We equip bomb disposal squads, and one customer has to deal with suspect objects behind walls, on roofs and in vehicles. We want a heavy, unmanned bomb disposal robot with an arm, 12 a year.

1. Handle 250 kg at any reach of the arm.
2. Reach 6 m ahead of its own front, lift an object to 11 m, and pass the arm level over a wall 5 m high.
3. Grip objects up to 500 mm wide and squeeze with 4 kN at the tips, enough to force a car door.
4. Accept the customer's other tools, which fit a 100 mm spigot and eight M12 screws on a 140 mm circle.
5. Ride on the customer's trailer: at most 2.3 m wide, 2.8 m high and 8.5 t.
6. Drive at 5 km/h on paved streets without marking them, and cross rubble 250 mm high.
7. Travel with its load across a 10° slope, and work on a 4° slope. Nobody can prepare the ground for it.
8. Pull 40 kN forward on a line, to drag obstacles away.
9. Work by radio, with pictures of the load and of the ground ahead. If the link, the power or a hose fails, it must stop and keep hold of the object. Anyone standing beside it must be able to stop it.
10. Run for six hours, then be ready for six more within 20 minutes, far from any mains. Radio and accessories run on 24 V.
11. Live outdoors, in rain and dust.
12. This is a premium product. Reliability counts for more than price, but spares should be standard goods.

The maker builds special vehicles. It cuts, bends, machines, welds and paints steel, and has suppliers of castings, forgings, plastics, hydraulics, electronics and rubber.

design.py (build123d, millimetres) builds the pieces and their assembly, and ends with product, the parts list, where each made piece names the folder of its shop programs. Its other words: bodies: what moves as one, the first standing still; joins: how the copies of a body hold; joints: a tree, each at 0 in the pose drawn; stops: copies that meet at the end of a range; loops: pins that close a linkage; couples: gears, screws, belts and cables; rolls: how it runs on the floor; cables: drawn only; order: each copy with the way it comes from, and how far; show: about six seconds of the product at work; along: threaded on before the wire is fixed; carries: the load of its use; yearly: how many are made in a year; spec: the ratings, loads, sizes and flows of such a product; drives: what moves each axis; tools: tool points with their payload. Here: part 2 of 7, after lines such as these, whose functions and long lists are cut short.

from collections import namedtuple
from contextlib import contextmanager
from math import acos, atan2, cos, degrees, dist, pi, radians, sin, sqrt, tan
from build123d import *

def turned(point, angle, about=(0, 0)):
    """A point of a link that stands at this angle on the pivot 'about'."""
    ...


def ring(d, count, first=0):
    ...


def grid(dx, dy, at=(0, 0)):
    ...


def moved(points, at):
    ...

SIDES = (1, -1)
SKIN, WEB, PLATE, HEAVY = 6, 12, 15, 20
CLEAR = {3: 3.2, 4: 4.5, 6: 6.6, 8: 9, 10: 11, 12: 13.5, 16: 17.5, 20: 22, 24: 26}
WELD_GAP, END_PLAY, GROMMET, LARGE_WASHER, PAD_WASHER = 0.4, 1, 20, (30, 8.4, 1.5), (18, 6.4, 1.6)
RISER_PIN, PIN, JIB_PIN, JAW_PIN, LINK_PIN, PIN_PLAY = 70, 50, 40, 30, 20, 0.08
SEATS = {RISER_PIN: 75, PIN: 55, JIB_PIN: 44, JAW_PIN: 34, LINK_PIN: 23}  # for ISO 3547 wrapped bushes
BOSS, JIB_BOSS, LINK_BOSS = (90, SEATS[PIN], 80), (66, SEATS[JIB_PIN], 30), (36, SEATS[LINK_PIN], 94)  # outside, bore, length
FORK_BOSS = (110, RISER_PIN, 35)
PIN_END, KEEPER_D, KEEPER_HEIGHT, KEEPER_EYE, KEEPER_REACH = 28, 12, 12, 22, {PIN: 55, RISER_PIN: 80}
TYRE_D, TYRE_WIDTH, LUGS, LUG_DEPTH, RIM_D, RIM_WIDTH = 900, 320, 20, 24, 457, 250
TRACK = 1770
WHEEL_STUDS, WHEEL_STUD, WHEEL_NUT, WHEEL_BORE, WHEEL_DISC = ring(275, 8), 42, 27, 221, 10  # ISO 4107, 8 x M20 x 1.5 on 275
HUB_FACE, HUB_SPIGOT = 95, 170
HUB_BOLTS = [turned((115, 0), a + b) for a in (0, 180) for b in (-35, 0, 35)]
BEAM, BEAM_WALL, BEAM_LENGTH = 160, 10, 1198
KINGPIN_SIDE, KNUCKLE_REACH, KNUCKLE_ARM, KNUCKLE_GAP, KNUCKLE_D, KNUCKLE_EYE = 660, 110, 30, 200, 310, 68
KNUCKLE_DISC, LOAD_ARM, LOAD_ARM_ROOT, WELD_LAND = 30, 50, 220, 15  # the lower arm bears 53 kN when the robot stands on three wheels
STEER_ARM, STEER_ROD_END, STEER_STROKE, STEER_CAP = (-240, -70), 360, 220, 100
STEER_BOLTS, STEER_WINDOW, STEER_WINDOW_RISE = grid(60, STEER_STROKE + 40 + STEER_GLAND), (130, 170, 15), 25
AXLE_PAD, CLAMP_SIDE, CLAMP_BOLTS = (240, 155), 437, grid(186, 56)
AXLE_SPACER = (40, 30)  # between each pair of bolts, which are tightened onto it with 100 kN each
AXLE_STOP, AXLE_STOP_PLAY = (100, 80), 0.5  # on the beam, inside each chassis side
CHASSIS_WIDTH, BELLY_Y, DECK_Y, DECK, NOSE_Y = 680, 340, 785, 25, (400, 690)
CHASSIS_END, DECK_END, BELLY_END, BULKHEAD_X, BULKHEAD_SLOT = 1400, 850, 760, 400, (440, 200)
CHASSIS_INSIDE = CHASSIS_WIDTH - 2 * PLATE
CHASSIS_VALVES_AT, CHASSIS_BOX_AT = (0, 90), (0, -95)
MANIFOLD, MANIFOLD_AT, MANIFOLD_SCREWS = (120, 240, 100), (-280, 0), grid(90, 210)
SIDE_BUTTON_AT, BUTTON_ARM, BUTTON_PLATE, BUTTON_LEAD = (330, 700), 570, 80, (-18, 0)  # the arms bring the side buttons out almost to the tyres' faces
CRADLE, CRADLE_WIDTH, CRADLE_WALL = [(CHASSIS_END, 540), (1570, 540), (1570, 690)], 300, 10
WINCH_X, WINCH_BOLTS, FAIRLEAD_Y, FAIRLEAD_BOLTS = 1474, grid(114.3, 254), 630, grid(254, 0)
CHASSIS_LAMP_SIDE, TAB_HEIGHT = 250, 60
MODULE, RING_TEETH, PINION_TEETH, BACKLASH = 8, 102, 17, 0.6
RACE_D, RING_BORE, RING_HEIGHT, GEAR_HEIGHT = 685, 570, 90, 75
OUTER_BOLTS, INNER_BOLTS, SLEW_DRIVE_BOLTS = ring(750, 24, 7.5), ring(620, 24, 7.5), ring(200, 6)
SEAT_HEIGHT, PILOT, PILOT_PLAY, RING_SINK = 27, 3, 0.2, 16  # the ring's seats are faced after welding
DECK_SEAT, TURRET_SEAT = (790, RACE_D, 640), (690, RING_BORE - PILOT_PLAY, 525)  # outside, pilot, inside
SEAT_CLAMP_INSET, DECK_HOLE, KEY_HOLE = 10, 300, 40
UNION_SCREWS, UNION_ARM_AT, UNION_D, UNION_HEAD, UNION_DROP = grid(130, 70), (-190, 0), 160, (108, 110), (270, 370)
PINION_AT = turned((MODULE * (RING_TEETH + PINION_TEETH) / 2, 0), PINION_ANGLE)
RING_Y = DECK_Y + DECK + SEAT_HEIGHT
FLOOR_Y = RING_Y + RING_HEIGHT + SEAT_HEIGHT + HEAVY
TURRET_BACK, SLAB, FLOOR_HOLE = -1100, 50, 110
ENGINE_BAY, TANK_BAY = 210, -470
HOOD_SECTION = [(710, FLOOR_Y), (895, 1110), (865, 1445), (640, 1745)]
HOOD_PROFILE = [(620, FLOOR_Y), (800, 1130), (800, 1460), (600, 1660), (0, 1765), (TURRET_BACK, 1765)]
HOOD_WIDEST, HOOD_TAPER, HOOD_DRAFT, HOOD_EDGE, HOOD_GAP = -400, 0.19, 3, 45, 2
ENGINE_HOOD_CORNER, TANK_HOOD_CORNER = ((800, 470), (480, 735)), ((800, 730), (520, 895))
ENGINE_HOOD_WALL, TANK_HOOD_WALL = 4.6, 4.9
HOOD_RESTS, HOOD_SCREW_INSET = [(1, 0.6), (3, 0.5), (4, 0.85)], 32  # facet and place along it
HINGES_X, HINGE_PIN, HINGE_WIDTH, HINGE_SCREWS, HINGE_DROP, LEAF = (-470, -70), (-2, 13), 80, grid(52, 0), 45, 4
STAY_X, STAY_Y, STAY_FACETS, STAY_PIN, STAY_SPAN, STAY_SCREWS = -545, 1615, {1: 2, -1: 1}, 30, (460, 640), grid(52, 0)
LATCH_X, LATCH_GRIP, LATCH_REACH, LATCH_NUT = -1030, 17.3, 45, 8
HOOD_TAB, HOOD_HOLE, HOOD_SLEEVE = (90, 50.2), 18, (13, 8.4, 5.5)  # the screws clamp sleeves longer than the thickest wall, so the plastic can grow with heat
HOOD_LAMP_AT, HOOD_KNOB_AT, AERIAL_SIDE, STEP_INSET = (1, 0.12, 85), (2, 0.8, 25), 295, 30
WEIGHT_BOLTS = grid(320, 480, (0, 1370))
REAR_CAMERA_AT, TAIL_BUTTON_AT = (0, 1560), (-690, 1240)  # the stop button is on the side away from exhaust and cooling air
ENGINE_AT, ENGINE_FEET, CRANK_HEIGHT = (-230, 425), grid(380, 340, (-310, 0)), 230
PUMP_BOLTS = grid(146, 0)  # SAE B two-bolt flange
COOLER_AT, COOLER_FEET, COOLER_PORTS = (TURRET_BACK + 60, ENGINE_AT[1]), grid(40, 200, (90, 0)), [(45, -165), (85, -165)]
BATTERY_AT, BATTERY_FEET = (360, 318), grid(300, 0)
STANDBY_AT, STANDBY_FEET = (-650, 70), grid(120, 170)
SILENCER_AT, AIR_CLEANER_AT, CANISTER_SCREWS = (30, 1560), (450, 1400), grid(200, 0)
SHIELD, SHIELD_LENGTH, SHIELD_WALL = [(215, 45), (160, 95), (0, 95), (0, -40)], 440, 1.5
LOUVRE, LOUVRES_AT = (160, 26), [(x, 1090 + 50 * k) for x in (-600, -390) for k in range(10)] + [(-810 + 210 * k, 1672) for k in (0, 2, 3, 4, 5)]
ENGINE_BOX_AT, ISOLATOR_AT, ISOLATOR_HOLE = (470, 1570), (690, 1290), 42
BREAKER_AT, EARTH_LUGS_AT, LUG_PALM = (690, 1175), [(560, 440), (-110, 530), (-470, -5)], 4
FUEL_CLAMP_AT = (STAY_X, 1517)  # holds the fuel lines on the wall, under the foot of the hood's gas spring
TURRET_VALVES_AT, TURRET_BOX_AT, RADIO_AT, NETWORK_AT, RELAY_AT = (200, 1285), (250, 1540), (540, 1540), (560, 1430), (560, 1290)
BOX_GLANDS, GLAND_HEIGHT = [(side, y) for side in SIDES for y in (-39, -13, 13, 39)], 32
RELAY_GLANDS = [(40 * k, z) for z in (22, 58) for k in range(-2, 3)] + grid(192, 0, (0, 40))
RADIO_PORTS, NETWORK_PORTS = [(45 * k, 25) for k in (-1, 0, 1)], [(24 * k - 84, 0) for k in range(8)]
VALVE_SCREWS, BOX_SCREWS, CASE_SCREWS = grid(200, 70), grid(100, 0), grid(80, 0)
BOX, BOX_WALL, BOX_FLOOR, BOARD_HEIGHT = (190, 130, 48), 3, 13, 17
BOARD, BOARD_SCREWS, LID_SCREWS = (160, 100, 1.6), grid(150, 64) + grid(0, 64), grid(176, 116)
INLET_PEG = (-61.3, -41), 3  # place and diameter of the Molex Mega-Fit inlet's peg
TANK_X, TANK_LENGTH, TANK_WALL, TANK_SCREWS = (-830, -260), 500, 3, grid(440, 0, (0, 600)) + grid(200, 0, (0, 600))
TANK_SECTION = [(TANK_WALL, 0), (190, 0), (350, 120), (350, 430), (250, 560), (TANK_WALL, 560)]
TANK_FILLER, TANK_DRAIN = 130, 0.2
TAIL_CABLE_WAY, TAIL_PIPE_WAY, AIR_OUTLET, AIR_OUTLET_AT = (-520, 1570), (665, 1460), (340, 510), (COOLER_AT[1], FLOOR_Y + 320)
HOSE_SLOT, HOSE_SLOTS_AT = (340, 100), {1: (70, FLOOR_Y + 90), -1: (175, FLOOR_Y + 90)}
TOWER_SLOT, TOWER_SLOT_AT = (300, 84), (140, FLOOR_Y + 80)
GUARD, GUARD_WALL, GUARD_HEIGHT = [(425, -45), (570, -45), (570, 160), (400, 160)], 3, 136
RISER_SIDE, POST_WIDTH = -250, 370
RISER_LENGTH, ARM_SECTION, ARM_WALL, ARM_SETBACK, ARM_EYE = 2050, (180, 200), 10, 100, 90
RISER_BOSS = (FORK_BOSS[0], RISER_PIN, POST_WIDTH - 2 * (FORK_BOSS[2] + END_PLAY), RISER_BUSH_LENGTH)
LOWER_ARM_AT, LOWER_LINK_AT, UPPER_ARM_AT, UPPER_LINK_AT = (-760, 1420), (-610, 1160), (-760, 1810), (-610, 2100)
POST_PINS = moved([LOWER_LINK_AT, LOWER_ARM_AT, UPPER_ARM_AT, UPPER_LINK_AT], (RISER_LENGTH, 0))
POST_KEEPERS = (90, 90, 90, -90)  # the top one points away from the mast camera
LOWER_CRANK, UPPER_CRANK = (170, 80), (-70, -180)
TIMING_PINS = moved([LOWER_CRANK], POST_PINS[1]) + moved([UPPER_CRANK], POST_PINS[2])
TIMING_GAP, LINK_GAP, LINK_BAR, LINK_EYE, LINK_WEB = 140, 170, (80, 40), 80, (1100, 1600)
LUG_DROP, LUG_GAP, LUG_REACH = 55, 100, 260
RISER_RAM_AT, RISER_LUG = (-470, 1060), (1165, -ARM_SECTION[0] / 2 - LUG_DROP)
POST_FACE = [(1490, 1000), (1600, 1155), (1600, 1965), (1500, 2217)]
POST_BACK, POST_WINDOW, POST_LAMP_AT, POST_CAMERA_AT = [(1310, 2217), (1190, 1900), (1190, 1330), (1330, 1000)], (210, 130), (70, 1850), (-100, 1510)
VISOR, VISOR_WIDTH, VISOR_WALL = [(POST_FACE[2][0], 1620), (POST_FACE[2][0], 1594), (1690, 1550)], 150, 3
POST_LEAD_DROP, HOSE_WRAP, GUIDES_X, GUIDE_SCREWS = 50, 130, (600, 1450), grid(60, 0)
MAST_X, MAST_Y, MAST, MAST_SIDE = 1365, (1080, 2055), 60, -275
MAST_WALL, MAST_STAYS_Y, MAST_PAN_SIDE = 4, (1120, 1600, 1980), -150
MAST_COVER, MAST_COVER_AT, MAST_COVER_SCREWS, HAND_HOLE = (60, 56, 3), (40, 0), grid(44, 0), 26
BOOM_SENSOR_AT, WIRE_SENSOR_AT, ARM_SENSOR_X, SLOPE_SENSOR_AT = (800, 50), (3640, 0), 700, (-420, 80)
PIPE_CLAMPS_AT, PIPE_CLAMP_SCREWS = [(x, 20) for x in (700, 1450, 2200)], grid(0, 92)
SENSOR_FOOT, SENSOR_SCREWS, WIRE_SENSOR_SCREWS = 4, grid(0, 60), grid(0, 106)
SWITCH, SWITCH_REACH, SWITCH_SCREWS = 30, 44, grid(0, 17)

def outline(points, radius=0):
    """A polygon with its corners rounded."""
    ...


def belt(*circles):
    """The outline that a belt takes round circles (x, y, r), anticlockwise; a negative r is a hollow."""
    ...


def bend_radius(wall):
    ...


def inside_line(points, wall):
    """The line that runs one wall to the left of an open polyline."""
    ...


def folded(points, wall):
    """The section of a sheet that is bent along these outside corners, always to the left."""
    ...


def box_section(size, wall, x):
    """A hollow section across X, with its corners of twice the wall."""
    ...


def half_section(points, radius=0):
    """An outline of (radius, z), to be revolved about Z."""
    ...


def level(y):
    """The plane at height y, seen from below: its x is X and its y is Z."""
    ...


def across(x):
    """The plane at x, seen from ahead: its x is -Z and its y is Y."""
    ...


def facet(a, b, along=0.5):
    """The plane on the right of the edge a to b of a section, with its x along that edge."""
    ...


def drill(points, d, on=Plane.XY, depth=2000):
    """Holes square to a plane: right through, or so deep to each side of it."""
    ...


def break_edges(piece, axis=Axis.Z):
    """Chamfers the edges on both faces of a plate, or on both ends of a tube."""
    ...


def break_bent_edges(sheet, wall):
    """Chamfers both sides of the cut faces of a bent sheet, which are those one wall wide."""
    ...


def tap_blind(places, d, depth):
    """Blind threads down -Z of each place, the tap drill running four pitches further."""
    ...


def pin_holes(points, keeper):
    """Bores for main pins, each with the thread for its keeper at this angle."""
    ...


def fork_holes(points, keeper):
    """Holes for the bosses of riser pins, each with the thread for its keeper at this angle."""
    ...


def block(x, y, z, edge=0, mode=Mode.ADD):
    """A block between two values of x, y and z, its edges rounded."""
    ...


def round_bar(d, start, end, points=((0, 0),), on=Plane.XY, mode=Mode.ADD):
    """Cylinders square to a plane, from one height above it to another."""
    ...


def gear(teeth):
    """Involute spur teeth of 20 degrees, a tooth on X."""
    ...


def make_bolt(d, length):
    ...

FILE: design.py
def make_belly():
    with BuildPart() as p:
        Box(2 * BELLY_END, CHASSIS_INSIDE, WEB)
        drill(grid(1000, 0), 30)
        break_edges(p)
        drill(moved(VALVE_SCREWS, CHASSIS_VALVES_AT) + moved(BOX_SCREWS, CHASSIS_BOX_AT) + moved(MANIFOLD_SCREWS, MANIFOLD_AT), CLEAR[8])
    return p.part


def make_steering_shelf():
    with BuildPart() as p:
        Box(120, CHASSIS_INSIDE, PLATE)
        drill(STEER_BOLTS, CLEAR[12])
    return p.part


def make_axle_pad():
    with BuildPart() as p:
        with Locations((0, (CHASSIS_WIDTH + AXLE_PAD[1]) / 2 - CLAMP_SIDE)):
            Box(*AXLE_PAD, PLATE)
        fillet(p.edges().filter_by(Axis.Z).group_by(Axis.Y)[-1], 20)
        drill(CLAMP_BOLTS, CLEAR[20])
    return p.part


def make_gusset():
    with BuildPart() as p:
        extrude(outline([(15, 0), (140, 0), (140, 15), (15, 170), (0, 170), (0, 15)]), WEB / 2, both=True)
    return p.part


def make_axle_clamp():
    with BuildPart() as p:
        Box(AXLE_PAD[0], 115, HEAVY)
        fillet(p.edges().filter_by(Axis.Z), 20)
        drill(CLAMP_BOLTS, CLEAR[20])
    return p.part


def make_lamp_tab():
    with BuildPart() as p:
        with BuildSketch():
            Rectangle(40, TAB_HEIGHT, align=(Align.CENTER, Align.MAX))
            Circle(20)
        extrude(amount=SKIN / 2, both=True)
        Hole(CLEAR[8] / 2)
    return p.part


def make_button_arm():
    return cross_tube(MAST, MAST_WALL, BUTTON_ARM)


def make_button_plate():
    """It closes the arm; the lead passes through it into the back of the button's box."""
    with BuildPart() as p:
        Box(BUTTON_PLATE, BUTTON_PLATE, PLATE)
        fillet(p.edges().filter_by(Axis.Z), 10)
        break_edges(p)
        drill([(0, 0)], 8)
        drill([BUTTON_LEAD], CLEAR[8])
    return p.part


def make_winch_cradle():
    with BuildPart() as p:
        extrude(folded(CRADLE, CRADLE_WALL), CRADLE_WIDTH / 2, both=True)
        with BuildSketch(across(CRADLE[1][0])):
            with Locations((0, FAIRLEAD_Y)):
                SlotOverall(190, 30)
        extrude(amount=-CRADLE_WALL, mode=Mode.SUBTRACT)
        break_bent_edges(p, CRADLE_WALL)
        drill(moved(WINCH_BOLTS, (WINCH_X, 0)), CLEAR[10], level(0))
        drill(moved(FAIRLEAD_BOLTS, (0, FAIRLEAD_Y)), 10, across(0), 2 * CHASSIS_END)
    return p.part


def make_winch_cheek():
    (back, floor), (front, _), _ = CRADLE
    with BuildPart() as p:
        extrude(outline([(back, floor - 110), (front, floor - 10), (front, floor + 70), (back, floor + 70)]), WEB / 2, both=True)
    return p.part


def make_winch():
    """Feet on z = 0 with the usual 254 x 114.3 pattern, the drum along Y between its motor and its gearbox."""
    axis = [(0, 125)]
    with BuildPart() as p:
        for y in (-142, 112):
            block((-69, 69), (y, y + 30), (0, 205), 5)
        round_bar(96, -115, 115, axis, Plane.XZ)
        round_bar(104, 130, 215, axis, Plane.XZ)
        round_bar(92, -260, -130, axis, Plane.XZ)
        round_bar(16, -115, 115, grid(70, 0, (0, 188)), Plane.XZ)
        round_bar(18, 170, 215, [(0, -180)])
        drill(WINCH_BOLTS, 10, depth=22)
    return p.part


def make_fairlead():
    with BuildPart() as p:
        with BuildSketch():
            RectangleRounded(284, 110, 10)
            SlotOverall(190, 30, mode=Mode.SUBTRACT)
        extrude(amount=6)
        for y in (-60, 54):
            block((-112, 112), (y, y + 6), (0, 74))
        round_bar(36, -100, 100, grid(56, 0, (0, 22)), Plane.YZ)
        round_bar(32, -55, 55, grid(184, 0, (0, 56)), Plane.XZ)
        drill(FAIRLEAD_BOLTS, CLEAR[10])
    return p.part


def make_hook():
    with BuildPart() as p:
        with BuildSketch():
            Circle(22)
            with Locations((0, -58)):
                Circle(42)
                Circle(21, mode=Mode.SUBTRACT)
                Rectangle(60, 22, rotation=30, align=(Align.MIN, Align.CENTER), mode=Mode.SUBTRACT)
            Circle(11, mode=Mode.SUBTRACT)
        extrude(amount=18)
    return p.part


# ---------------------------------------------------------------- Axles and wheels

def cross_tube(size, wall, length):
    with BuildPart() as p:
        extrude(box_section((size, size), wall, -length / 2), length)
    return p.part


def make_axle_beam():
    return cross_tube(BEAM, BEAM_WALL, BEAM_LENGTH)


def make_axle_yoke():
    with BuildPart() as p:
        extrude(belt((0, 0, 64), (-40, -140, 15), (40, -140, 15)), PLATE / 2, both=True)
        Hole((BOSS[0] + WELD_GAP) / 2)
    return p.part


def make_axle_cap():
    with BuildPart() as p:
        Box(BEAM - BEAM_WALL, BEAM, PLATE)
    return p.part


def make_axle_spacer():
    with BuildPart() as p:
        Box(BEAM, *AXLE_SPACER)
    return p.part


def make_axle_stop():
    with BuildPart() as p:
        Box(*AXLE_STOP, PLATE)
        fillet(p.edges().filter_by(Axis.Z), 10)
    return p.part


def make_knuckle_disc():
    with BuildPart() as p:
        with BuildSketch():
            Circle(KNUCKLE_D / 2)
            RectangleRounded(LOAD_ARM_ROOT + 2 * WELD_LAND, KNUCKLE_GAP / 2 + LOAD_ARM + WELD_LAND, WELD_LAND, align=(Align.CENTER, Align.MAX))
        extrude(amount=KNUCKLE_DISC / 2, both=True)
        break_edges(p)
        Hole(HUB_SPIGOT / 2 + 1)
        drill(HUB_BOLTS, CLEAR[16])
    return p.part


def make_knuckle_arm():
    with BuildPart() as p:
        with BuildSketch():
            add(belt((0, 0, KNUCKLE_EYE), *[(side * (LOAD_ARM_ROOT / 2 - 10), KNUCKLE_REACH, 10) for side in SIDES]))
            split(bisect_by=level(KNUCKLE_REACH))
        extrude(amount=LOAD_ARM / 2, both=True)
        break_edges(p)
        Hole(PIN / 2)
    return p.part


def make_steering_arm():
    with BuildPart() as p:
        with BuildSketch():
            add(belt((0, 0, KNUCKLE_EYE), (0, 40, KNUCKLE_EYE), (*STEER_ARM, 25), (-100, -185, -120)))  # the hollow passes the axle's bolts at full lock
            Rectangle(2 * KNUCKLE_EYE, KNUCKLE_REACH, align=(Align.CENTER, Align.MIN))
        extrude(amount=KNUCKLE_ARM / 2, both=True)
        pin_holes([(0, 0)], 180)
        drill([STEER_ARM], SEATS[LINK_PIN])
    return p.part


def make_wheel_motor():
    """Flange on z = 0, the motor and its brake inboard, the spindle outboard."""
    with BuildPart() as p:
        revolve(half_section([(0, -84), (52, -84), (62, -74), (62, -24), (HUB_SPIGOT / 2 - 1, -24), (HUB_SPIGOT / 2, -23), (HUB_SPIGOT / 2, 0),
                              (138, 0), (138, 24), (70, 24), (70, 120), (85, 120), (85, 170), (0, 170)]), Axis.Z)
        drill(HUB_BOLTS, 16)
    return p.part


def make_wheel_hub():
    r = WHEEL_BORE / 2 - 0.2
    with BuildPart() as p:
        revolve(half_section([(70.05, 24.1), (120, 24.1), (120, HUB_FACE - 16), (160, HUB_FACE - 16), (160, HUB_FACE), (r, HUB_FACE), (r, 190),
                              (r - 14, 204), (0, 204), (0, 170.1), (85.05, 170.1), (85.05, 119.9), (70.05, 119.9)]), Axis.Z)
        round_bar(20, HUB_FACE, HUB_FACE + WHEEL_STUD, WHEEL_STUDS)
    return p.part


DISC_OFFSET = KINGPIN_SIDE + KNUCKLE_REACH + KNUCKLE_DISC + HUB_FACE - TRACK / 2


def make_rim():
    r, half = RIM_D / 2, RIM_WIDTH / 2
    outside = [(r - 22, 45), (r, 70), (r, half), (r + 18, half)]
    inside = [(r + 18, half + 6), (r - 6, half + 6), (r - 6, 73), (r - 28, 48)]
    with BuildPart() as p:
        revolve(half_section(outside + inside + [(x, -z) for x, z in (outside + inside)[::-1]]), Axis.Z)
        round_bar(RIM_D - 50, DISC_OFFSET, DISC_OFFSET + WHEEL_DISC)
        Hole(WHEEL_BORE / 2)
        drill(WHEEL_STUDS, CLEAR[20])
    return p.part


def make_tyre():
    r, bead, half = TYRE_D / 2, RIM_D / 2, TYRE_WIDTH / 2
    wall = [(bead, RIM_WIDTH / 2), (bead + 20, RIM_WIDTH / 2), (r - 150, half - 6), (r - 72, half - 6), (r - 36, half - 32), (r - LUG_DEPTH, half - 78)]
    with BuildPart() as lug:
        extrude(half_section([(r - 90, -30), (r + 2, -30), (r + 2, 66), (r - 10, half - 24), (r - 42, half), (r - 90, half)]), 70, both=True)
        bar = outline([(-52, -14), (-12, -14), (42, 58), (56, half + 5), (-8, half + 5), (-14, 72), (-58, 10)])
        extrude(Plane.YZ * bar, r + 5, dir=(1, 0, 0), mode=Mode.INTERSECT)
        Cylinder(r, 2 * TYRE_WIDTH, rotation=(0, 0, 180), mode=Mode.INTERSECT)
    with BuildPart() as p:
        revolve(half_section(wall + [(x, -z) for x, z in wall[::-1]]), Axis.Z)
        with Locations(*[Rot(0, 0, 180 * k / LUGS) for k in range(0, 2 * LUGS, 2)]):
            add(lug.part)
        other_hand = lug.part.mirror(Plane.XY)
        with Locations(*[Rot(0, 0, 180 * k / LUGS) for k in range(1, 2 * LUGS, 2)]):
            add(other_hand)
    return p.part


# ---------------------------------------------------------------- Slew

def seat_clamps(inside):
    return ring(inside + 2 * SEAT_CLAMP_INSET, 8)


def ring_seat(outside, pilot, inside, bolts):
    with BuildPart() as p:
        round_bar(outside, 0, SEAT_HEIGHT)
        round_bar(pilot, 0, SEAT_HEIGHT + PILOT)
        Hole(inside / 2)
        drill(bolts, CLEAR[16])
        drill(seat_clamps(inside), CLEAR[6])
    return p.part


def make_deck_seat():
    return ring_seat(*DECK_SEAT, OUTER_BOLTS)


def make_turret_seat():
    return ring_seat(*TURRET_SEAT, INNER_BOLTS)


def make_union_spindle():
    """Its flange lies under the turret's floor at z = 0, and its head with the ports stands up through it."""
    with BuildPart() as p:
        round_bar(UNION_HEAD[0], 0, HEAVY + UNION_HEAD[1])
        chamfer(p.edges().sort_by(Axis.Z)[-1], 3)
        round_bar(180, -20, 0)
        round_bar(100, -UNION_DROP[0], 0)
        drill(UNION_SCREWS, 10)
    return p.part


def make_union_barrel():
    """The slip ring is at its foot; a torque arm with a rubber bush ties it to the deck."""
    deck = DECK_Y + DECK + HEAVY - FLOOR_Y
    with BuildPart() as p:
        round_bar(UNION_D, -UNION_DROP[0], -21)
        round_bar(130, -UNION_DROP[1], -UNION_DROP[0])
        extrude(Pos(0, 0, deck) * belt((0, 0, 50), (*UNION_ARM_AT, 22)), PLATE, dir=(0, 0, 1))
        round_bar(100.1, -UNION_DROP[0] - 1, 0, mode=Mode.SUBTRACT)
        drill([UNION_ARM_AT], CLEAR[12])
    return p.part


def make_slew_gear_ring():
    with BuildPart() as p:
        extrude(gear(RING_TEETH), GEAR_HEIGHT, dir=(0, 0, 1))
        Hole(RACE_D / 2 + 0.1)
        with Locations((0, 0, RING_HEIGHT / 2)):
            Torus(RACE_D / 2, 12.6, mode=Mode.SUBTRACT)
        with Locations(*[(x, y, GEAR_HEIGHT) for x, y in OUTER_BOLTS]):
            CounterBoreHole(CLEAR[16] / 2, 13, RING_SINK)
    return p.part


def make_slew_inner_ring():
    with BuildPart() as p:
        round_bar(RACE_D, 10, RING_HEIGHT)
        with Locations((0, 0, RING_HEIGHT / 2)):
            Torus(RACE_D / 2, 12.5)  # the row of balls
        Hole(RING_BORE / 2)
        drill(INNER_BOLTS, 16, Plane.XY.offset(RING_HEIGHT), 36)
    return p.part


def make_slew_drive():
    """The round housing is the planetary gearbox; brake, oil motor and encoder stand on it."""
    with BuildPart() as p:
        revolve(half_section([(30.05, -HEAVY - SEAT_HEIGHT), (78, -HEAVY - SEAT_HEIGHT), (78, 0), (115, 0), (115, 20), (82, 20), (82, 160), (70, 172), (70, 225), (0, 225),
                              (0, 90.1), (45.05, 90.1), (45.05, 59.9), (30.05, 59.9)]), Axis.Z)
        block((-50, 50), (-50, 50), (215, 340), 10)
        round_bar(58, 340, 370)
        drill(SLEW_DRIVE_BOLTS, CLEAR[12])
    return p.part


def make_slew_pinion():
    bottom = RING_Y + 8 - FLOOR_Y
    with BuildPart() as p:
        extrude(Pos(0, 0, bottom) * gear(PINION_TEETH), GEAR_HEIGHT, dir=(0, 0, 1))
        round_bar(60, bottom, 60)
        round_bar(90, 60, 90)
    return p.part


# ---------------------------------------------------------------- Turret

def make_turret_floor():
    side, tail, front = HOOD_SECTION[0][0], TURRET_BACK - PLATE - 4 * SLAB, HOOD_PROFILE[0][0]
    with BuildPart() as p:
        with BuildSketch():
            add(outline([(tail, 90 - side), (tail + 2 * SLAB, -side), (front, -side), (front + 20, TANK_BAY), (front + 20, ENGINE_BAY),
                         (front, side - HOOD_TAPER * (front - HOOD_WIDEST)), (HOOD_WIDEST, side), (tail + 2 * SLAB, side), (tail, side - 90)], 30))
            with Locations((ENGINE_AT[0] - 310, ENGINE_AT[1])):
                RectangleRounded(300, 220, 40, mode=Mode.SUBTRACT)  # cooling air and sump drain
        extrude(amount=HEAVY / 2, both=True)
        break_edges(p)
        Hole(FLOOR_HOLE / 2)
        drill([PINION_AT], 160)  # room to set the backlash
        drill(INNER_BOLTS, CLEAR[16])
        drill([OUTER_BOLTS[1]], KEY_HOLE)  # each screw of the gear ring is slewed under it to be tightened
        drill(UNION_SCREWS, CLEAR[10])
        drill(moved(SLEW_DRIVE_BOLTS, PINION_AT) + moved(ENGINE_FEET, ENGINE_AT), 12)
        drill(moved(COOLER_FEET, COOLER_AT) + moved(BATTERY_FEET, BATTERY_AT) + moved(STANDBY_FEET, STANDBY_AT), 8)
        drill(moved(SENSOR_SCREWS, SLOPE_SENSOR_AT), 6)
        drill(EARTH_LUGS_AT, 10)  # left bare of paint under the lugs
    return p.part


def make_pinion_guard():
    with BuildPart() as p:
        extrude(folded(GUARD, GUARD_WALL), GUARD_HEIGHT / 2, both=True)
    return p.part


def make_tower():
    with BuildPart() as p:
        with BuildSketch() as s:
            add(outline([(TURRET_BACK, FLOOR_Y), (520, FLOOR_Y), (520, 1160), (250, 1290), (-600, 1530), (TURRET_BACK, 1530)]))
            fillet([v for v in s.vertices() if v.X > TURRET_BACK and v.Y > FLOOR_Y], 60)
            with Locations(TOWER_SLOT_AT):
                SlotOverall(*TOWER_SLOT, mode=Mode.SUBTRACT)
        extrude(amount=PLATE / 2, both=True)
        fork_holes([LOWER_ARM_AT, LOWER_LINK_AT], 180)
        pin_holes([RISER_RAM_AT], 180)
    return p.part


def tail_outline(inset=0):
    half = [(z - inset, y - inset * (y > 1500)) for z, y in [*HOOD_SECTION, (-TANK_BAY, HOOD_PROFILE[-1][1])]]
    with BuildSketch() as s:
        add(outline(half + [(-z, y) for z, y in half[::-1]], HOOD_EDGE))
        with Locations(AIR_OUTLET_AT):
            RectangleRounded(*AIR_OUTLET, 40, mode=Mode.SUBTRACT)
    return s.sketch


def make_turret_back():
    with BuildPart() as p:
        extrude(tail_outline(), PLATE / 2, both=True)
        break_edges(p)
        drill(WEIGHT_BOLTS, CLEAR[24])
        drill([TAIL_CABLE_WAY, TAIL_PIPE_WAY], 76)
    return p.part


def make_counterweight_slab():
    with BuildPart() as p:
        extrude(tail_outline(), SLAB / 2, both=True)
        break_edges(p)
        drill(WEIGHT_BOLTS, CLEAR[24])
        drill([TAIL_CABLE_WAY, TAIL_PIPE_WAY], 76)
    return p.part


def make_counterweight_step():
    with BuildPart() as p:
        extrude(tail_outline(STEP_INSET), SLAB / 2, both=True)
        break_edges(p)
        tap_blind([Pos(AERIAL_SIDE, HOOD_PROFILE[-1][1] - STEP_INSET) * Rot(-90, 0, 0)], 8, 20)
        drill(WEIGHT_BOLTS, CLEAR[24])
        drill([TAIL_CABLE_WAY, TAIL_PIPE_WAY], 76)
    return p.part


def make_counterweight_tail():
    with BuildPart() as p:
        extrude(tail_outline(90), SLAB / 2, both=True)
        drill([TAIL_CABLE_WAY, TAIL_PIPE_WAY], 76)
        break_edges(p)
        drill(WEIGHT_BOLTS, CLEAR[24])
        tap_blind([Pos(*at, SLAB / 2) for at in (REAR_CAMERA_AT, TAIL_BUTTON_AT)], 8, 20)
    return p.part


def bay_outline():
    line = inside_line(HOOD_PROFILE, 8)
    with BuildSketch() as s:
        add(outline([(line[0][0] - 8, FLOOR_Y), *line[1:], (TURRET_BACK, FLOOR_Y)]))
        fillet([v for v in s.vertices() if v.Y > FLOOR_Y + 1 and v.X > TURRET_BACK + 1], HOOD_EDGE)
        with Locations(*[(x, HOOD_PROFILE[-1][1]) for x in HINGES_X]):
            RectangleRounded(HINGE_WIDTH + 10, 32, 4, mode=Mode.SUBTRACT)
    return s.sketch


def hinge_height(wall):
    """A hinge's flap lies under the hood's top."""
    return HOOD_PROFILE[-1][1] - wall / cos(radians(HOOD_DRAFT))


def hood_fixings(wall):
    drill([turned(screw, 90, (STAY_X, STAY_Y)) for screw in STAY_SCREWS], CLEAR[8])
    drill([screw for x in HINGES_X for screw in moved(HINGE_SCREWS, (x, hinge_height(wall) - HINGE_DROP))], 6)


def make_engine_bay_wall():
    with BuildPart() as p:
        with BuildSketch():
            add(bay_outline())
            with Locations(*LOUVRES_AT):
                SlotOverall(*LOUVRE, mode=Mode.SUBTRACT)  # cooling air in; the top row lets the heat out after stopping
            with Locations(HOSE_SLOTS_AT[1]):
                SlotOverall(*HOSE_SLOT, mode=Mode.SUBTRACT)
        extrude(amount=SKIN / 2, both=True)
        for screws, at in ((CANISTER_SCREWS, SILENCER_AT), (CANISTER_SCREWS, AIR_CLEANER_AT), (BOX_SCREWS, ENGINE_BOX_AT), (CASE_SCREWS, ISOLATOR_AT), (CASE_SCREWS, BREAKER_AT)):
            drill(moved(screws, at), CLEAR[8])
        drill([ISOLATOR_AT], ISOLATOR_HOLE)
        hood_fixings(ENGINE_HOOD_WALL)
    return p.part


def make_tank_bay_wall():
    with BuildPart() as p:
        with BuildSketch():
            add(bay_outline())
            add(outline([(-640, 1015), (-390, 1015), (-715, 1485), (-905, 1485)], 30), mode=Mode.SUBTRACT)  # way in for the riser's pins
            with Locations(HOSE_SLOTS_AT[-1]):
                SlotOverall(*HOSE_SLOT, mode=Mode.SUBTRACT)
        extrude(amount=SKIN / 2, both=True)
        for screws, at in ((VALVE_SCREWS, TURRET_VALVES_AT), (BOX_SCREWS, TURRET_BOX_AT), (CASE_SCREWS, RADIO_AT), (CASE_SCREWS, NETWORK_AT), (CASE_SCREWS, RELAY_AT)):
            drill(moved(screws, at), CLEAR[8])
        hood_fixings(TANK_HOOD_WALL)
        drill([screw for x in TANK_X for screw in moved(TANK_SCREWS, (x, FLOOR_Y))] + moved(PIPE_CLAMP_SCREWS, FUEL_CLAMP_AT), 6)
    return p.part


def hood_face(side, index, along=0.5, inset=0):
    """A plane on the outside of a hood, on one facet of its profile, so far out from the hood's inner edge."""
    edge = facet(*HOOD_PROFILE[index:index + 2], along)
    rim = ENGINE_BAY if side > 0 else TANK_BAY
    return Plane(Pos(0, 0, rim) * edge.location * Rot(-side * HOOD_DRAFT, 0, 0) * Pos(0, side * inset, 0))


def hood_flank(side, index, x):
    """A plane on the outside of a hood, in the middle of one facet of its section."""
    (z0, y0), (z1, y1) = HOOD_SECTION[index:index + 2]
    return Plane((x, (y0 + y1) / 2, side * (z0 + z1) / 2), (0, y1 - y0, side * (z1 - z0)), (0, z0 - z1, side * (y1 - y0)))


def hood_seats(side, wall):
    """Where a hood is screwed to its hinges and to its gas spring."""
    hinges = [hood_face(side, 4, x / TURRET_BACK, HOOD_SCREW_INSET + wall * tan(radians(HOOD_DRAFT))) for x in HINGES_X]
    feet = [*[(face, HINGE_SCREWS) for face in hinges], (hood_flank(side, STAY_FACETS[side], STAY_X), STAY_SCREWS)]
    return [Plane(face.location * Pos(*at)) for face, screws in feet for at in screws]


def hood_body(side, wall):
    """A hood's faceted form less this wall, running on past its open edges."""
    faces = [hood_face(side, k) for k in range(len(HOOD_PROFILE) - 1)]
    for (z0, y0), (z1, y1) in zip(HOOD_SECTION, HOOD_SECTION[1:]):
        for taper in (0, HOOD_TAPER) if side > 0 else (0,):
            faces.append(Plane((HOOD_WIDEST, y0, side * z0), z_dir=(taper * (y1 - y0), z0 - z1, side * (y1 - y0))))
    faces.append(Plane((TURRET_BACK - 100, 0, 0), z_dir=(-1, 0, side * tan(radians(HOOD_DRAFT)))))
    (x0, z0), (x1, z1) = ENGINE_HOOD_CORNER if side > 0 else TANK_HOOD_CORNER
    faces.append(Plane((x0, 0, side * z0), z_dir=(z1 - z0, 0, side * (x0 - x1))))
    with BuildPart() as p:
        block((-1500, 1500), (FLOOR_Y - 60, 2000), sorted((side * 150, side * 1000)))
        for face in faces:
            split(bisect_by=face.offset(-HOOD_EDGE), keep=Keep.BOTTOM)
        offset(amount=HOOD_EDGE - wall, kind=Kind.ARC)
    return p.part


def hood(side, wall, rim):
    with BuildPart() as p:
        add(hood_body(side, 0))
        block((TURRET_BACK + HOOD_GAP, 1500), (FLOOR_Y + HOOD_GAP, 2000), sorted((rim, side * 1000)), mode=Mode.INTERSECT)
        add(hood_body(side, wall), mode=Mode.SUBTRACT)
        for seat in hood_seats(side, wall):
            drill([(0, 0)], HOOD_HOLE, seat, 10)
        drill([(0, 0)], CLEAR[16], hood_flank(side, 1, LATCH_X), 10)
        if side > 0:
            for at in (HOOD_LAMP_AT, HOOD_KNOB_AT):
                drill([(0, 0)], CLEAR[8], hood_face(side, *at), 10)
    return p.part


def make_engine_hood():
    return hood(1, ENGINE_HOOD_WALL, ENGINE_BAY)


def make_tank_hood():
    return hood(-1, TANK_HOOD_WALL, TANK_BAY)


def make_hood_tab():
    with BuildPart() as p:
        Box(*HOOD_TAB, WEB)
    return p.part


FLAP_FACE = Plane(turned((HOOD_SCREW_INSET, 0), -HOOD_DRAFT), (0, 0, 1), turned((0, -1), -HOOD_DRAFT))


def make_hinge_leaf():
    """It lies on the bay wall's outer face at x = 0, under the hood's top at y = 0."""
    half = HINGE_WIDTH / 2
    with BuildPart() as p:
        block((-LEAF, 0), (-HINGE_DROP - 15, -12), (-half, half))
        for side in SIDES:
            ends = sorted((side * (half / 2 + 0.2), side * half))
            block((-LEAF, -0.5), (-20, HINGE_PIN[1]), ends)
            round_bar(14, *ends, [HINGE_PIN])
        round_bar(6, -half, half, [HINGE_PIN])
        drill(moved(HINGE_SCREWS, (0, -HINGE_DROP)), CLEAR[6], across(0))
    return p.part


def make_hinge_flap():
    half = HINGE_WIDTH / 2
    with BuildPart() as p:
        with BuildSketch(FLAP_FACE):
            Rectangle(HINGE_WIDTH, 2 * HOOD_SCREW_INSET)
        extrude(amount=LEAF)
        block((-LEAF, 2), (-LEAF, -0.5), (-half / 2, half / 2))
        block((-LEAF, -0.5), (-LEAF, HINGE_PIN[1]), (-half / 2, half / 2))
        round_bar(14, -half / 2, half / 2, [HINGE_PIN])
        round_bar(14, 0, WEB, HINGE_SCREWS, FLAP_FACE)
        drill(HINGE_SCREWS, 8, FLAP_FACE)
        drill([HINGE_PIN], 6.1)
    return p.part


def make_stay_bracket():
    pin = [(0, STAY_PIN)]
    with BuildPart() as p:
        block((-38, 38), (-15, 15), (0, LEAF))
        block((-10, 10), (-8, 8), (0, STAY_PIN))
        round_bar(20, -8, 8, pin, Plane.XZ)
        block((-10, 10), (-5.2, 5.2), (LEAF, STAY_PIN + 10), mode=Mode.SUBTRACT)
        round_bar(8, -8, 8, pin, Plane.XZ)
        round_bar(14, 0, WEB, STAY_SCREWS)
        drill(STAY_SCREWS, 8)
    return p.part


STAY_ROD, STAY_PISTON = 230, 10


def make_stay_barrel():
    shut, wide = (length - STAY_ROD for length in STAY_SPAN)
    with BuildPart() as p:
        extrude(belt((0, 0, 9), (26, 0, 5)), 5, both=True)
        round_bar(22, 25, wide + 20, on=Plane.YZ)
        round_bar(19, shut - STAY_PISTON, wide, on=Plane.YZ, mode=Mode.SUBTRACT)
        round_bar(10.1, wide, wide + 20, on=Plane.YZ, mode=Mode.SUBTRACT)
        Hole(8.1 / 2)
    return p.part


def make_stay_rod():
    with BuildPart() as p:
        extrude(belt((0, 0, 9), (-20, 0, 6)), 5, both=True)
        round_bar(9.9, -STAY_ROD, -15, on=Plane.YZ)
        round_bar(18.9, -STAY_ROD - STAY_PISTON, -STAY_ROD, on=Plane.YZ)
        Hole(8.1 / 2)
    return p.part


def make_latch_housing():
    with BuildPart() as p:
        round_bar(30, 0, 4)
        round_bar(16, 0.1 - LATCH_GRIP, 0)
        Hole(12.1 / 2)
    return p.part


def make_latch_handle():
    with BuildPart() as p:
        block((-40, 40), (-7, 7), (24, 38), 5)
        round_bar(20, 4.1, 30)
        round_bar(12, -LATCH_GRIP, 5)
        block((-4, 4), (-4, 4), (-LATCH_GRIP - LEAF, -LATCH_GRIP))
        drill([(0, 0)], 6, Plane.XY.offset(-LATCH_GRIP - LEAF), 12)
    return p.part


def make_latch_cam():
    with BuildPart() as p:
        with BuildSketch():
            add(belt((0, 0, 11), (LATCH_REACH - 9, 0, 9)))
            Rectangle(8.05, 8.05, mode=Mode.SUBTRACT)
        extrude(amount=LEAF)
    return p.part


def make_heat_shield():
    with BuildPart() as p:
        extrude(folded(SHIELD, SHIELD_WALL), SHIELD_LENGTH / 2, both=True)
        drill(CANISTER_SCREWS, CLEAR[8], across(0))
    return p.part


def make_tank_shell():
    with BuildPart() as p:
        extrude(folded(TANK_SECTION, TANK_WALL), TANK_LENGTH / 2, both=True)
        drill([(TANK_FILLER, 0)], 50, level(TANK_SECTION[-1][1]), 10)
        drill([(0, 0)], 22, facet(*TANK_SECTION[1:3], TANK_DRAIN), 10)
    return p.part

def make_tank_end():
    with BuildPart() as p:
        with BuildSketch() as s:
            add(outline(TANK_SECTION))
            fillet([v for v in s.vertices() if v.X > TANK_WALL], bend_radius(TANK_WALL) + TANK_WALL)
        extrude(amount=TANK_WALL / 2, both=True)
    return p.part


def make_tank_back():
    with BuildPart() as p:
        Box(TANK_LENGTH + 20, TANK_SCREWS[0][1] + 25, TANK_WALL, align=(Align.CENTER, Align.MIN, Align.CENTER))
        fillet(p.edges().filter_by(Axis.Z).group_by(Axis.Y)[-1], 15)
        drill(TANK_SCREWS, CLEAR[6])
    return p.part


def make_tank_head():
    """Filler, float gauge, breather, return filter and suction pipe in one."""
    with BuildPart() as p:
        revolve(half_section([(0, -540), (13, -540), (13, -130), (24.8, -130), (24.8, 0), (42, 0), (42, 34), (28, 34), (28, 40), (36, 40), (36, 58), (30, 64), (0, 64)]), Axis.Z)
    return p.part


def make_tank_drain():
    with BuildPart() as p:
        round_bar(21.6, -TANK_WALL, 0)
        round_bar(32, 0, 10)
        round_bar(26, 10, 14)
        with BuildSketch(Plane.XY.offset(14)):
            RegularPolygon(5, 6, major_radius=False)
        extrude(amount=-8, mode=Mode.SUBTRACT)
    return p.part


def make_engine():
    """Feet on y = 0, the pump face at x = 0, the fan at the rear."""
    crank = [(CRANK_HEIGHT, 0)]
    with BuildPart() as p:
        block((-540, -90), (130, 440), (-105, 105), 15)
        block((-500, -150), (35, 150), (-90, 90), 20)
        block((-530, -110), (430, 530), (-95, 95), 10)
        block((-515, -125), (520, 595), (-62, 62), 22)
        round_bar(330, -100, -20, crank, Plane.YZ)
        round_bar(200, -20, 0, crank, Plane.YZ)
        round_bar(130, -580, -540, crank, Plane.YZ)
        round_bar(80, -640, -540, [(350, 0)], Plane.YZ)
        with Locations(*[Pos(-625, 350, 0) * Rot(60 * k, 0, 0) * Pos(0, 95, 0) * Rot(0, 25, 0) for k in range(6)]):
            Box(4, 130, 60)
        round_bar(125, -460, -320, [(400, 158)], Plane.YZ)
        round_bar(85, -330, -160, [(215, 138)], Plane.YZ)
        round_bar(78, -185, -100, [(-400, 250), (-260, 350)])
        round_bar(56, -470, -170, [(480, -115), (490, 115)], Plane.YZ)
        for x in (ENGINE_FEET[0][0], ENGINE_FEET[-1][0]):
            block((x - 25, x + 25), (0, 20), (-192, 192))
            round_bar(48, -140, -20, [(x, -85), (x, 85)], level(0))
        drill(ENGINE_FEET, CLEAR[12], level(0), 20)
        drill(moved(PUMP_BOLTS, (0, CRANK_HEIGHT)), 12, across(0), 26)
        drill([(0, CRANK_HEIGHT)], 101.6, across(0), 12)
    return p.part


def make_pumps():
    with BuildPart() as p:
        extrude(belt((73, 0, 16), (0, 0, 60), (-73, 0, 16), (0, 0, 60)), 20, dir=(0, 0, 1))
        round_bar(101.5, -9, 0)
        block((-56, 56), (-80, 85), (15, 190), 14)
        block((-48, 48), (-60, 60), (180, 290), 20)
        round_bar(34, -105, 0, [(0, 70), (0, 140)], level(0))
        round_bar(30, -80, 80, [(0, 240)], level(0))
        drill(PUMP_BOLTS, CLEAR[12])
    return p.part


def make_cooler():
    """Its foam-faced frame lies on the turret's back round the outlet, and its shroud reaches over the fan."""
    with BuildPart() as p:
        block((0, 125), (0, 6), (-120, 120))
        block((-50, 50), (0, 600), (-195, 195), 10)
        block((-60, -45), (50, 590), (-185, 185))
        block((-60, -50), (65, 575), (-170, 170), mode=Mode.SUBTRACT)
        round_bar(350, 40, 195, [(350, 0)], Plane.YZ)
        round_bar(340, 45, 195, [(350, 0)], Plane.YZ, Mode.SUBTRACT)
        with Locations(*[(-50, 110 + 35 * k, 0) for k in range(13)]):
            Box(194, 18, 330, mode=Mode.SUBTRACT)
        round_bar(50, -625, -595, on=level(0))
        round_bar(30, 45, 75, COOLER_PORTS, Plane.YZ)
        drill(COOLER_FEET, CLEAR[8], level(0), 6)
    return p.part


def make_battery():
    with BuildPart() as p:
        block((-165, 165), (0, 6), (-60, 60))
        block((-135, 135), (0, 200), (-88, 88), 6)
        round_bar(18, -220, -195, grid(200, 0, (0, -50)), level(0))
        drill(BATTERY_FEET, CLEAR[8], level(0), 6)
    return p.part


def make_emergency_pump():
    with BuildPart() as p:
        block((-80, 80), (0, 6), (-100, 100))
        block((-60, 60), (0, 40), (-40, 40))
        round_bar(130, -130, 100, [(90, 0)], Plane.YZ)
        block((95, 190), (45, 135), (-42, 42), 10)
        drill(STANDBY_FEET, CLEAR[8], level(0), 6)
    return p.part


def canister(d, length):
    """A drum along X on two feet."""
    with BuildPart() as p:
        round_bar(d, -length / 2, length / 2, [(0, d / 2 + 20)], Plane.YZ)
        fillet(p.edges().filter_by(GeomType.CIRCLE), 14)
        round_bar(44, -length / 2 - 25, 0, [(0, d / 2 + 20)], Plane.YZ)
        round_bar(30, 0, 30, CANISTER_SCREWS)
        drill(CANISTER_SCREWS, 8, depth=18)
    return p.part


def make_silencer():
    with BuildPart() as p:
        add(canister(140, 360))
        round_bar(44, 150, 185, [(120, 0)])
    return p.part


def make_air_cleaner():
    return canister(160, 300)


def make_valve_block():
    """Five proportional sections with their coils."""
    with BuildPart() as p:
        block((-120, 120), (-45, 45), (0, 50), 2)
        round_bar(34, -88, 88, [(44 * k, 25) for k in range(-2, 3)], Plane.XZ)
        drill(VALVE_SCREWS, 8, depth=18)
    return p.part


def make_traction_manifold():
    """Ports on top; the three dividers and the flushing valve on one side, the coil of their bypass on one end."""
    length, width, height = MANIFOLD
    with BuildPart() as p:
        block((-length / 2, length / 2), (-width / 2, width / 2), (0, height), 2)
        with BuildSketch(Plane.YZ.offset(-length / 2)):
            with Locations((0, height / 2)), GridLocations(56, 0, 4, 1):
                RegularPolygon(19, 6, major_radius=False)
        extrude(amount=-18)
        round_bar(38, width / 2, width / 2 + 60, [(0, height / 2)], Plane.XZ)
        drill(MANIFOLD_SCREWS, 8, depth=18)
    return p.part


def make_grip_valve():
    with BuildPart() as p:
        block((-55, 55), (-40, 40), (0, 60), 2)
        round_bar(28, 60, 105, grid(56, 0))
        drill(CASE_SCREWS, 8, depth=18)
    return p.part


def make_accumulator():
    """It lies behind the check valve, so that the jaws follow up when the load settles."""
    with BuildPart() as p:
        round_bar(74, 14, 102)
        fillet(p.edges().filter_by(GeomType.CIRCLE), 24)
        round_bar(24, 0, 114)
        round_bar(16, -12, 0)
    return p.part


def make_control_box():
    with BuildPart() as p:
        with BuildSketch():
            RectangleRounded(*BOX[:2], 7)
        extrude(amount=BOX[2])
        with BuildSketch(Plane.XY.offset(BOX_FLOOR)):
            Rectangle(BOX[0] - 2 * BOX_WALL, BOX[1] - 2 * BOX_WALL)
            with Locations(*LID_SCREWS):
                RectangleRounded(12, 12, 3, mode=Mode.SUBTRACT)
        extrude(amount=BOX[2], mode=Mode.SUBTRACT)
        round_bar(6, BOX_FLOOR, BOARD_HEIGHT, BOARD_SCREWS)
        for side, y in BOX_GLANDS:
            round_bar(22, side * BOX[0] / 2, side * (BOX[0] / 2 + 14), [(y, GLAND_HEIGHT)], Plane.YZ)
        drill(sorted({(y, GLAND_HEIGHT) for _, y in BOX_GLANDS}), 13, Plane.YZ)
        drill(BOARD_SCREWS, 3, Plane.XY.offset(BOARD_HEIGHT), 9)
        drill(LID_SCREWS, 4, Plane.XY.offset(BOX[2]), 12)
        drill(BOX_SCREWS, 8, depth=BOX_FLOOR - 2)
    return p.part


def make_control_box_lid():
    with BuildPart() as p:
        with BuildSketch():
            RectangleRounded(*BOX[:2], 7)
        extrude(amount=BOX_WALL)
        drill(LID_SCREWS, CLEAR[4])
    return p.part


def make_driver_board():
    with BuildPart() as p:
        with BuildSketch():
            Rectangle(*BOARD[:2])
        extrude(amount=BOARD[2])
        drill(BOARD_SCREWS, CLEAR[3])
        drill([INLET_PEG[0]], INLET_PEG[1])
    return p.part


def make_radio():
    with BuildPart() as p:
        block((-85, 85), (-60, 60), (0, 55), 5)
        with Locations(*[(20 * k, 0, 55) for k in range(-3, 4)]):
            Box(10, 100, 16, mode=Mode.SUBTRACT)
        round_bar(16, -75, -55, RADIO_PORTS, Plane.XZ)
        drill(CASE_SCREWS, 8, depth=18)
    return p.part


def make_network_switch():
    with BuildPart() as p:
        block((-105, 105), (-30, 30), (0, 45), 4)
        round_bar(15, 45, 57, NETWORK_PORTS)
        drill(CASE_SCREWS, 8, depth=18)
    return p.part


def make_safety_relay():
    with BuildPart() as p:
        block((-110, 110), (-60, 60), (0, 80), 5)
        round_bar(22, 55, 75, RELAY_GLANDS, Plane.XZ)
        drill(CASE_SCREWS, 8, depth=18)
    return p.part


def make_isolator():
    """Its knob stands out through the wall."""
    with BuildPart() as p:
        block((-52, 52), (-35, 35), (0, 45), 5)
        round_bar(18, 45, 65, grid(50, 0))
        round_bar(40, -16, 0)
        block((-5, 5), (-19, 19), (-36, -12), 3)
        drill(CASE_SCREWS, 8, depth=18)
    return p.part


def make_winch_breaker():
    with BuildPart() as p:
        block((-52, 52), (-28, 28), (0, 35), 5)
        round_bar(18, 35, 52, grid(50, 0, (0, -10)))
        block((-14, 14), (10, 20), (30, 44), 2)
        drill(CASE_SCREWS, 8, depth=18)
    return p.part


def make_earth_lug():
    with BuildPart() as p:
        extrude(belt((0, 0, 13), (-24, 0, 8)), LUG_PALM, dir=(0, 0, 1))
        round_bar(16, -52, -18, [(0, 9)], Plane.YZ)
        Hole(10.5 / 2)
    return p.part


# ---------------------------------------------------------------- Small fittings, many on an M8 stud

STUD = 14


def make_work_lamp():
    with BuildPart() as p:
        with BuildSketch():
            Ellipse(34, 22)
        with BuildSketch(Plane.XY.offset(30)):
            Ellipse(54, 35)
        loft()
        extrude(p.faces().sort_by(Axis.Z)[-1], 14)
        round_bar(8, -STUD, 0)
    return p.part


def make_work_lamp_lens():
    with BuildPart() as p:
        with BuildSketch(Plane.XY.offset(44)):
            Ellipse(50, 31)
        extrude(amount=4)
    return p.part


def make_driving_camera():
    with BuildPart() as p:
        block((-30, 30), (-30, 30), (0, 60), 5)
        block((-34, 34), (28, 33), (5, 80))
        round_bar(26, 52, 60, mode=Mode.SUBTRACT)
        round_bar(8, -STUD, 0)
    return p.part


def make_driving_camera_lens():
    with BuildPart() as p:
        round_bar(26, 52, 59)
    return p.part


def make_stop_button():
    with BuildPart() as p:
        block((-34, 34), (-34, 34), (0, 50), 5)
        revolve(half_section([(0, 50), (12, 50), (12, 62), (20, 62), (20, 70), (12, 76), (0, 76)]), Axis.Z)
        round_bar(8, -STUD, 0)
    return p.part


def make_hood_knob():
    with BuildPart() as p:
        round_bar(28, 14, 28)
        fillet(p.edges().filter_by(GeomType.CIRCLE), 6)
        round_bar(16, 0, 14)
        round_bar(8, -STUD, 0)
    return p.part


def make_aerial():
    with BuildPart() as p:
        revolve(half_section([(0, -STUD), (4, -STUD), (4, 0), (15, 0), (15, 12), (7, 30), (7, 80), (4, 90), (2, 750), (0, 750)]), Axis.Z)
    return p.part


def make_inclinometer():
    with BuildPart() as p:
        block((-30, 30), (-22, 22), (0, 24), 4)
        round_bar(12, -42, -28, [(0, 12)], Plane.YZ)
        extrude(belt(*[(*at, 9) for at in SENSOR_SCREWS]), SENSOR_FOOT, dir=(0, 0, 1))
        drill(SENSOR_SCREWS, CLEAR[6])
    return p.part


def make_pressure_sensor():
    with BuildPart() as p:
        add(make_bolt(12, 12))
        round_bar(17, 0, 50)
        round_bar(12, 50, 62)
    return p.part


def make_stow_switch():
    """It senses steel ahead of its end on X."""
    half = SWITCH / 2
    with BuildPart() as p:
        block((-9, 20), (-half, half), (0, SENSOR_FOOT))
        block((SWITCH_REACH - SWITCH, SWITCH_REACH), (-half, half), (0, SWITCH), 2)
        round_bar(12, SWITCH, SWITCH + 10, [(SWITCH_REACH - 22, 0)])
        drill(SWITCH_SCREWS, CLEAR[6])
    return p.part


def make_length_sensor():
    with BuildPart() as p:
        round_bar(90, 0, 45)
        block((0, 60), (-12, 12), (26, 45), 3)
        extrude(belt(*[(*at, 9) for at in WIRE_SENSOR_SCREWS]), SENSOR_FOOT, dir=(0, 0, 1))
        drill(WIRE_SENSOR_SCREWS, CLEAR[6])
    return p.part


# ---------------------------------------------------------------- Riser

def make_riser_tube():
    with BuildPart() as p:
        extrude(box_section(ARM_SECTION, ARM_WALL, ARM_SETBACK), RISER_LENGTH - 2 * ARM_SETBACK)
        drill(moved(SENSOR_SCREWS, (ARM_SENSOR_X, 0)), 6, level(ARM_SECTION[0] / 2), ARM_WALL)
        for x in GUIDES_X:
            drill(moved(GUIDE_SCREWS, (x, 0)), 8, Plane.XY.offset(-ARM_SECTION[1] / 2), ARM_WALL)
    return p.part


def make_arm_cheek():
    with BuildPart() as p:
        extrude(belt((0, 0, ARM_EYE), (330, 0, 50)), PLATE / 2, both=True)
        Hole((RISER_BOSS[0] + WELD_GAP) / 2)
    return p.part


def make_lower_crank():
    with BuildPart() as p:
        extrude(belt((-400, 0, 55), (-70, 0, 118), (0, 0, ARM_EYE + 10), (*LOWER_CRANK, 56), (-70, 0, 118)), PLATE / 2, both=True)
        break_edges(p)
        Hole((RISER_BOSS[0] + WELD_GAP) / 2)
        pin_holes([LOWER_CRANK], 180)
    return p.part


def make_upper_crank():
    with BuildPart() as p:
        extrude(belt((-400, 0, 55), (*UPPER_CRANK, 56), (0, 0, ARM_EYE)), PLATE / 2, both=True)
        break_edges(p)
        Hole((RISER_BOSS[0] + WELD_GAP) / 2)
        pin_holes([UPPER_CRANK], 135)
    return p.part


def make_ram_lug():
    with BuildPart() as p:
        with BuildSketch():
            add(belt((0, 0, 52), (LUG_REACH, LUG_DROP, 15), (-LUG_REACH, LUG_DROP, 15)))
            with Locations((0, LUG_DROP)):
                Rectangle(3 * LUG_REACH, 50, align=(Align.CENTER, Align.MIN), mode=Mode.SUBTRACT)
        extrude(amount=PLATE / 2, both=True)
        pin_holes([(0, 0)], 0)
    return p.part


def make_link_bar():
    ends = [(0, 0), (RISER_LENGTH, 0)]
    with BuildPart() as p:
        with BuildSketch() as s:
            Rectangle(RISER_LENGTH, LINK_BAR[0], align=(Align.MIN, Align.CENTER))
            with Locations(*ends):
                Circle(LINK_EYE)
            fillet([v for v in s.vertices() if abs(v.Y) > 1], 100)
        extrude(amount=LINK_BAR[1] / 2, both=True)
        break_edges(p)
        drill(ends, RISER_BOSS[0] + WELD_GAP)
    return p.part


def make_link_web():
    with BuildPart() as p:
        Box(LINK_WEB[1] - LINK_WEB[0], LINK_GAP, WEB)
    return p.part


def make_timing_plate():
    ends = [(0, 0), (dist(*TIMING_PINS), 0)]
    with BuildPart() as p:
        extrude(belt(*[(*end, 60) for end in ends]), PLATE / 2, both=True)
        drill(ends, BOSS[0] + WELD_GAP)
    return p.part


def make_timing_web():
    with BuildPart() as p:
        Box(120, TIMING_GAP, WEB)
    return p.part


def make_post_side():
    with BuildPart() as p:
        extrude(outline(POST_FACE + POST_BACK, bend_radius(SKIN) + SKIN), PLATE / 2, both=True)
        drill(POST_PINS, FORK_BOSS[0] + WELD_GAP)
        break_edges(p)
        drill([turned((KEEPER_REACH[RISER_PIN], 0), keeper, at) for at, keeper in zip(POST_PINS, POST_KEEPERS)], 10)
    return p.part


def make_post_face():
    with BuildPart() as p:
        extrude(folded(POST_FACE, SKIN), POST_WIDTH / 2 - PLATE, both=True)
        with BuildSketch(facet(*POST_FACE[2:])):
            RectangleRounded(*POST_WINDOW[::-1], 25)
        extrude(amount=-SKIN, mode=Mode.SUBTRACT)
        break_bent_edges(p, SKIN)
        drill([POST_LAMP_AT, POST_CAMERA_AT], CLEAR[8], across(POST_FACE[2][0]), SKIN)
        drill(moved([POST_LAMP_AT, POST_CAMERA_AT], (0, -POST_LEAD_DROP)), GROMMET, across(POST_FACE[2][0]), SKIN)
    return p.part


def make_post_visor():
    with BuildPart() as p:
        extrude(folded(VISOR, VISOR_WALL), VISOR_WIDTH / 2, both=True)
    return p.part


def make_mast():
    with BuildPart() as p:
        extrude(box_section((MAST, MAST), MAST_WALL, 0), MAST_Y[1] - MAST_Y[0])
        drill([MAST_COVER_AT], HAND_HOLE, level(-MAST / 2), MAST_WALL)  # for drawing in the leads
        drill(moved(MAST_COVER_SCREWS, MAST_COVER_AT), 4, level(-MAST / 2), MAST_WALL)
    return p.part


def make_mast_cover():
    with BuildPart() as p:
        with BuildSketch():
            RectangleRounded(*MAST_COVER[:2], 5)
        extrude(amount=MAST_COVER[2])
        drill(MAST_COVER_SCREWS, CLEAR[4])
    return p.part


def make_mast_stay():
    with BuildPart() as p:
        Box(-MAST_SIDE - (POST_WIDTH + MAST) / 2, 70, WEB)
    return p.part
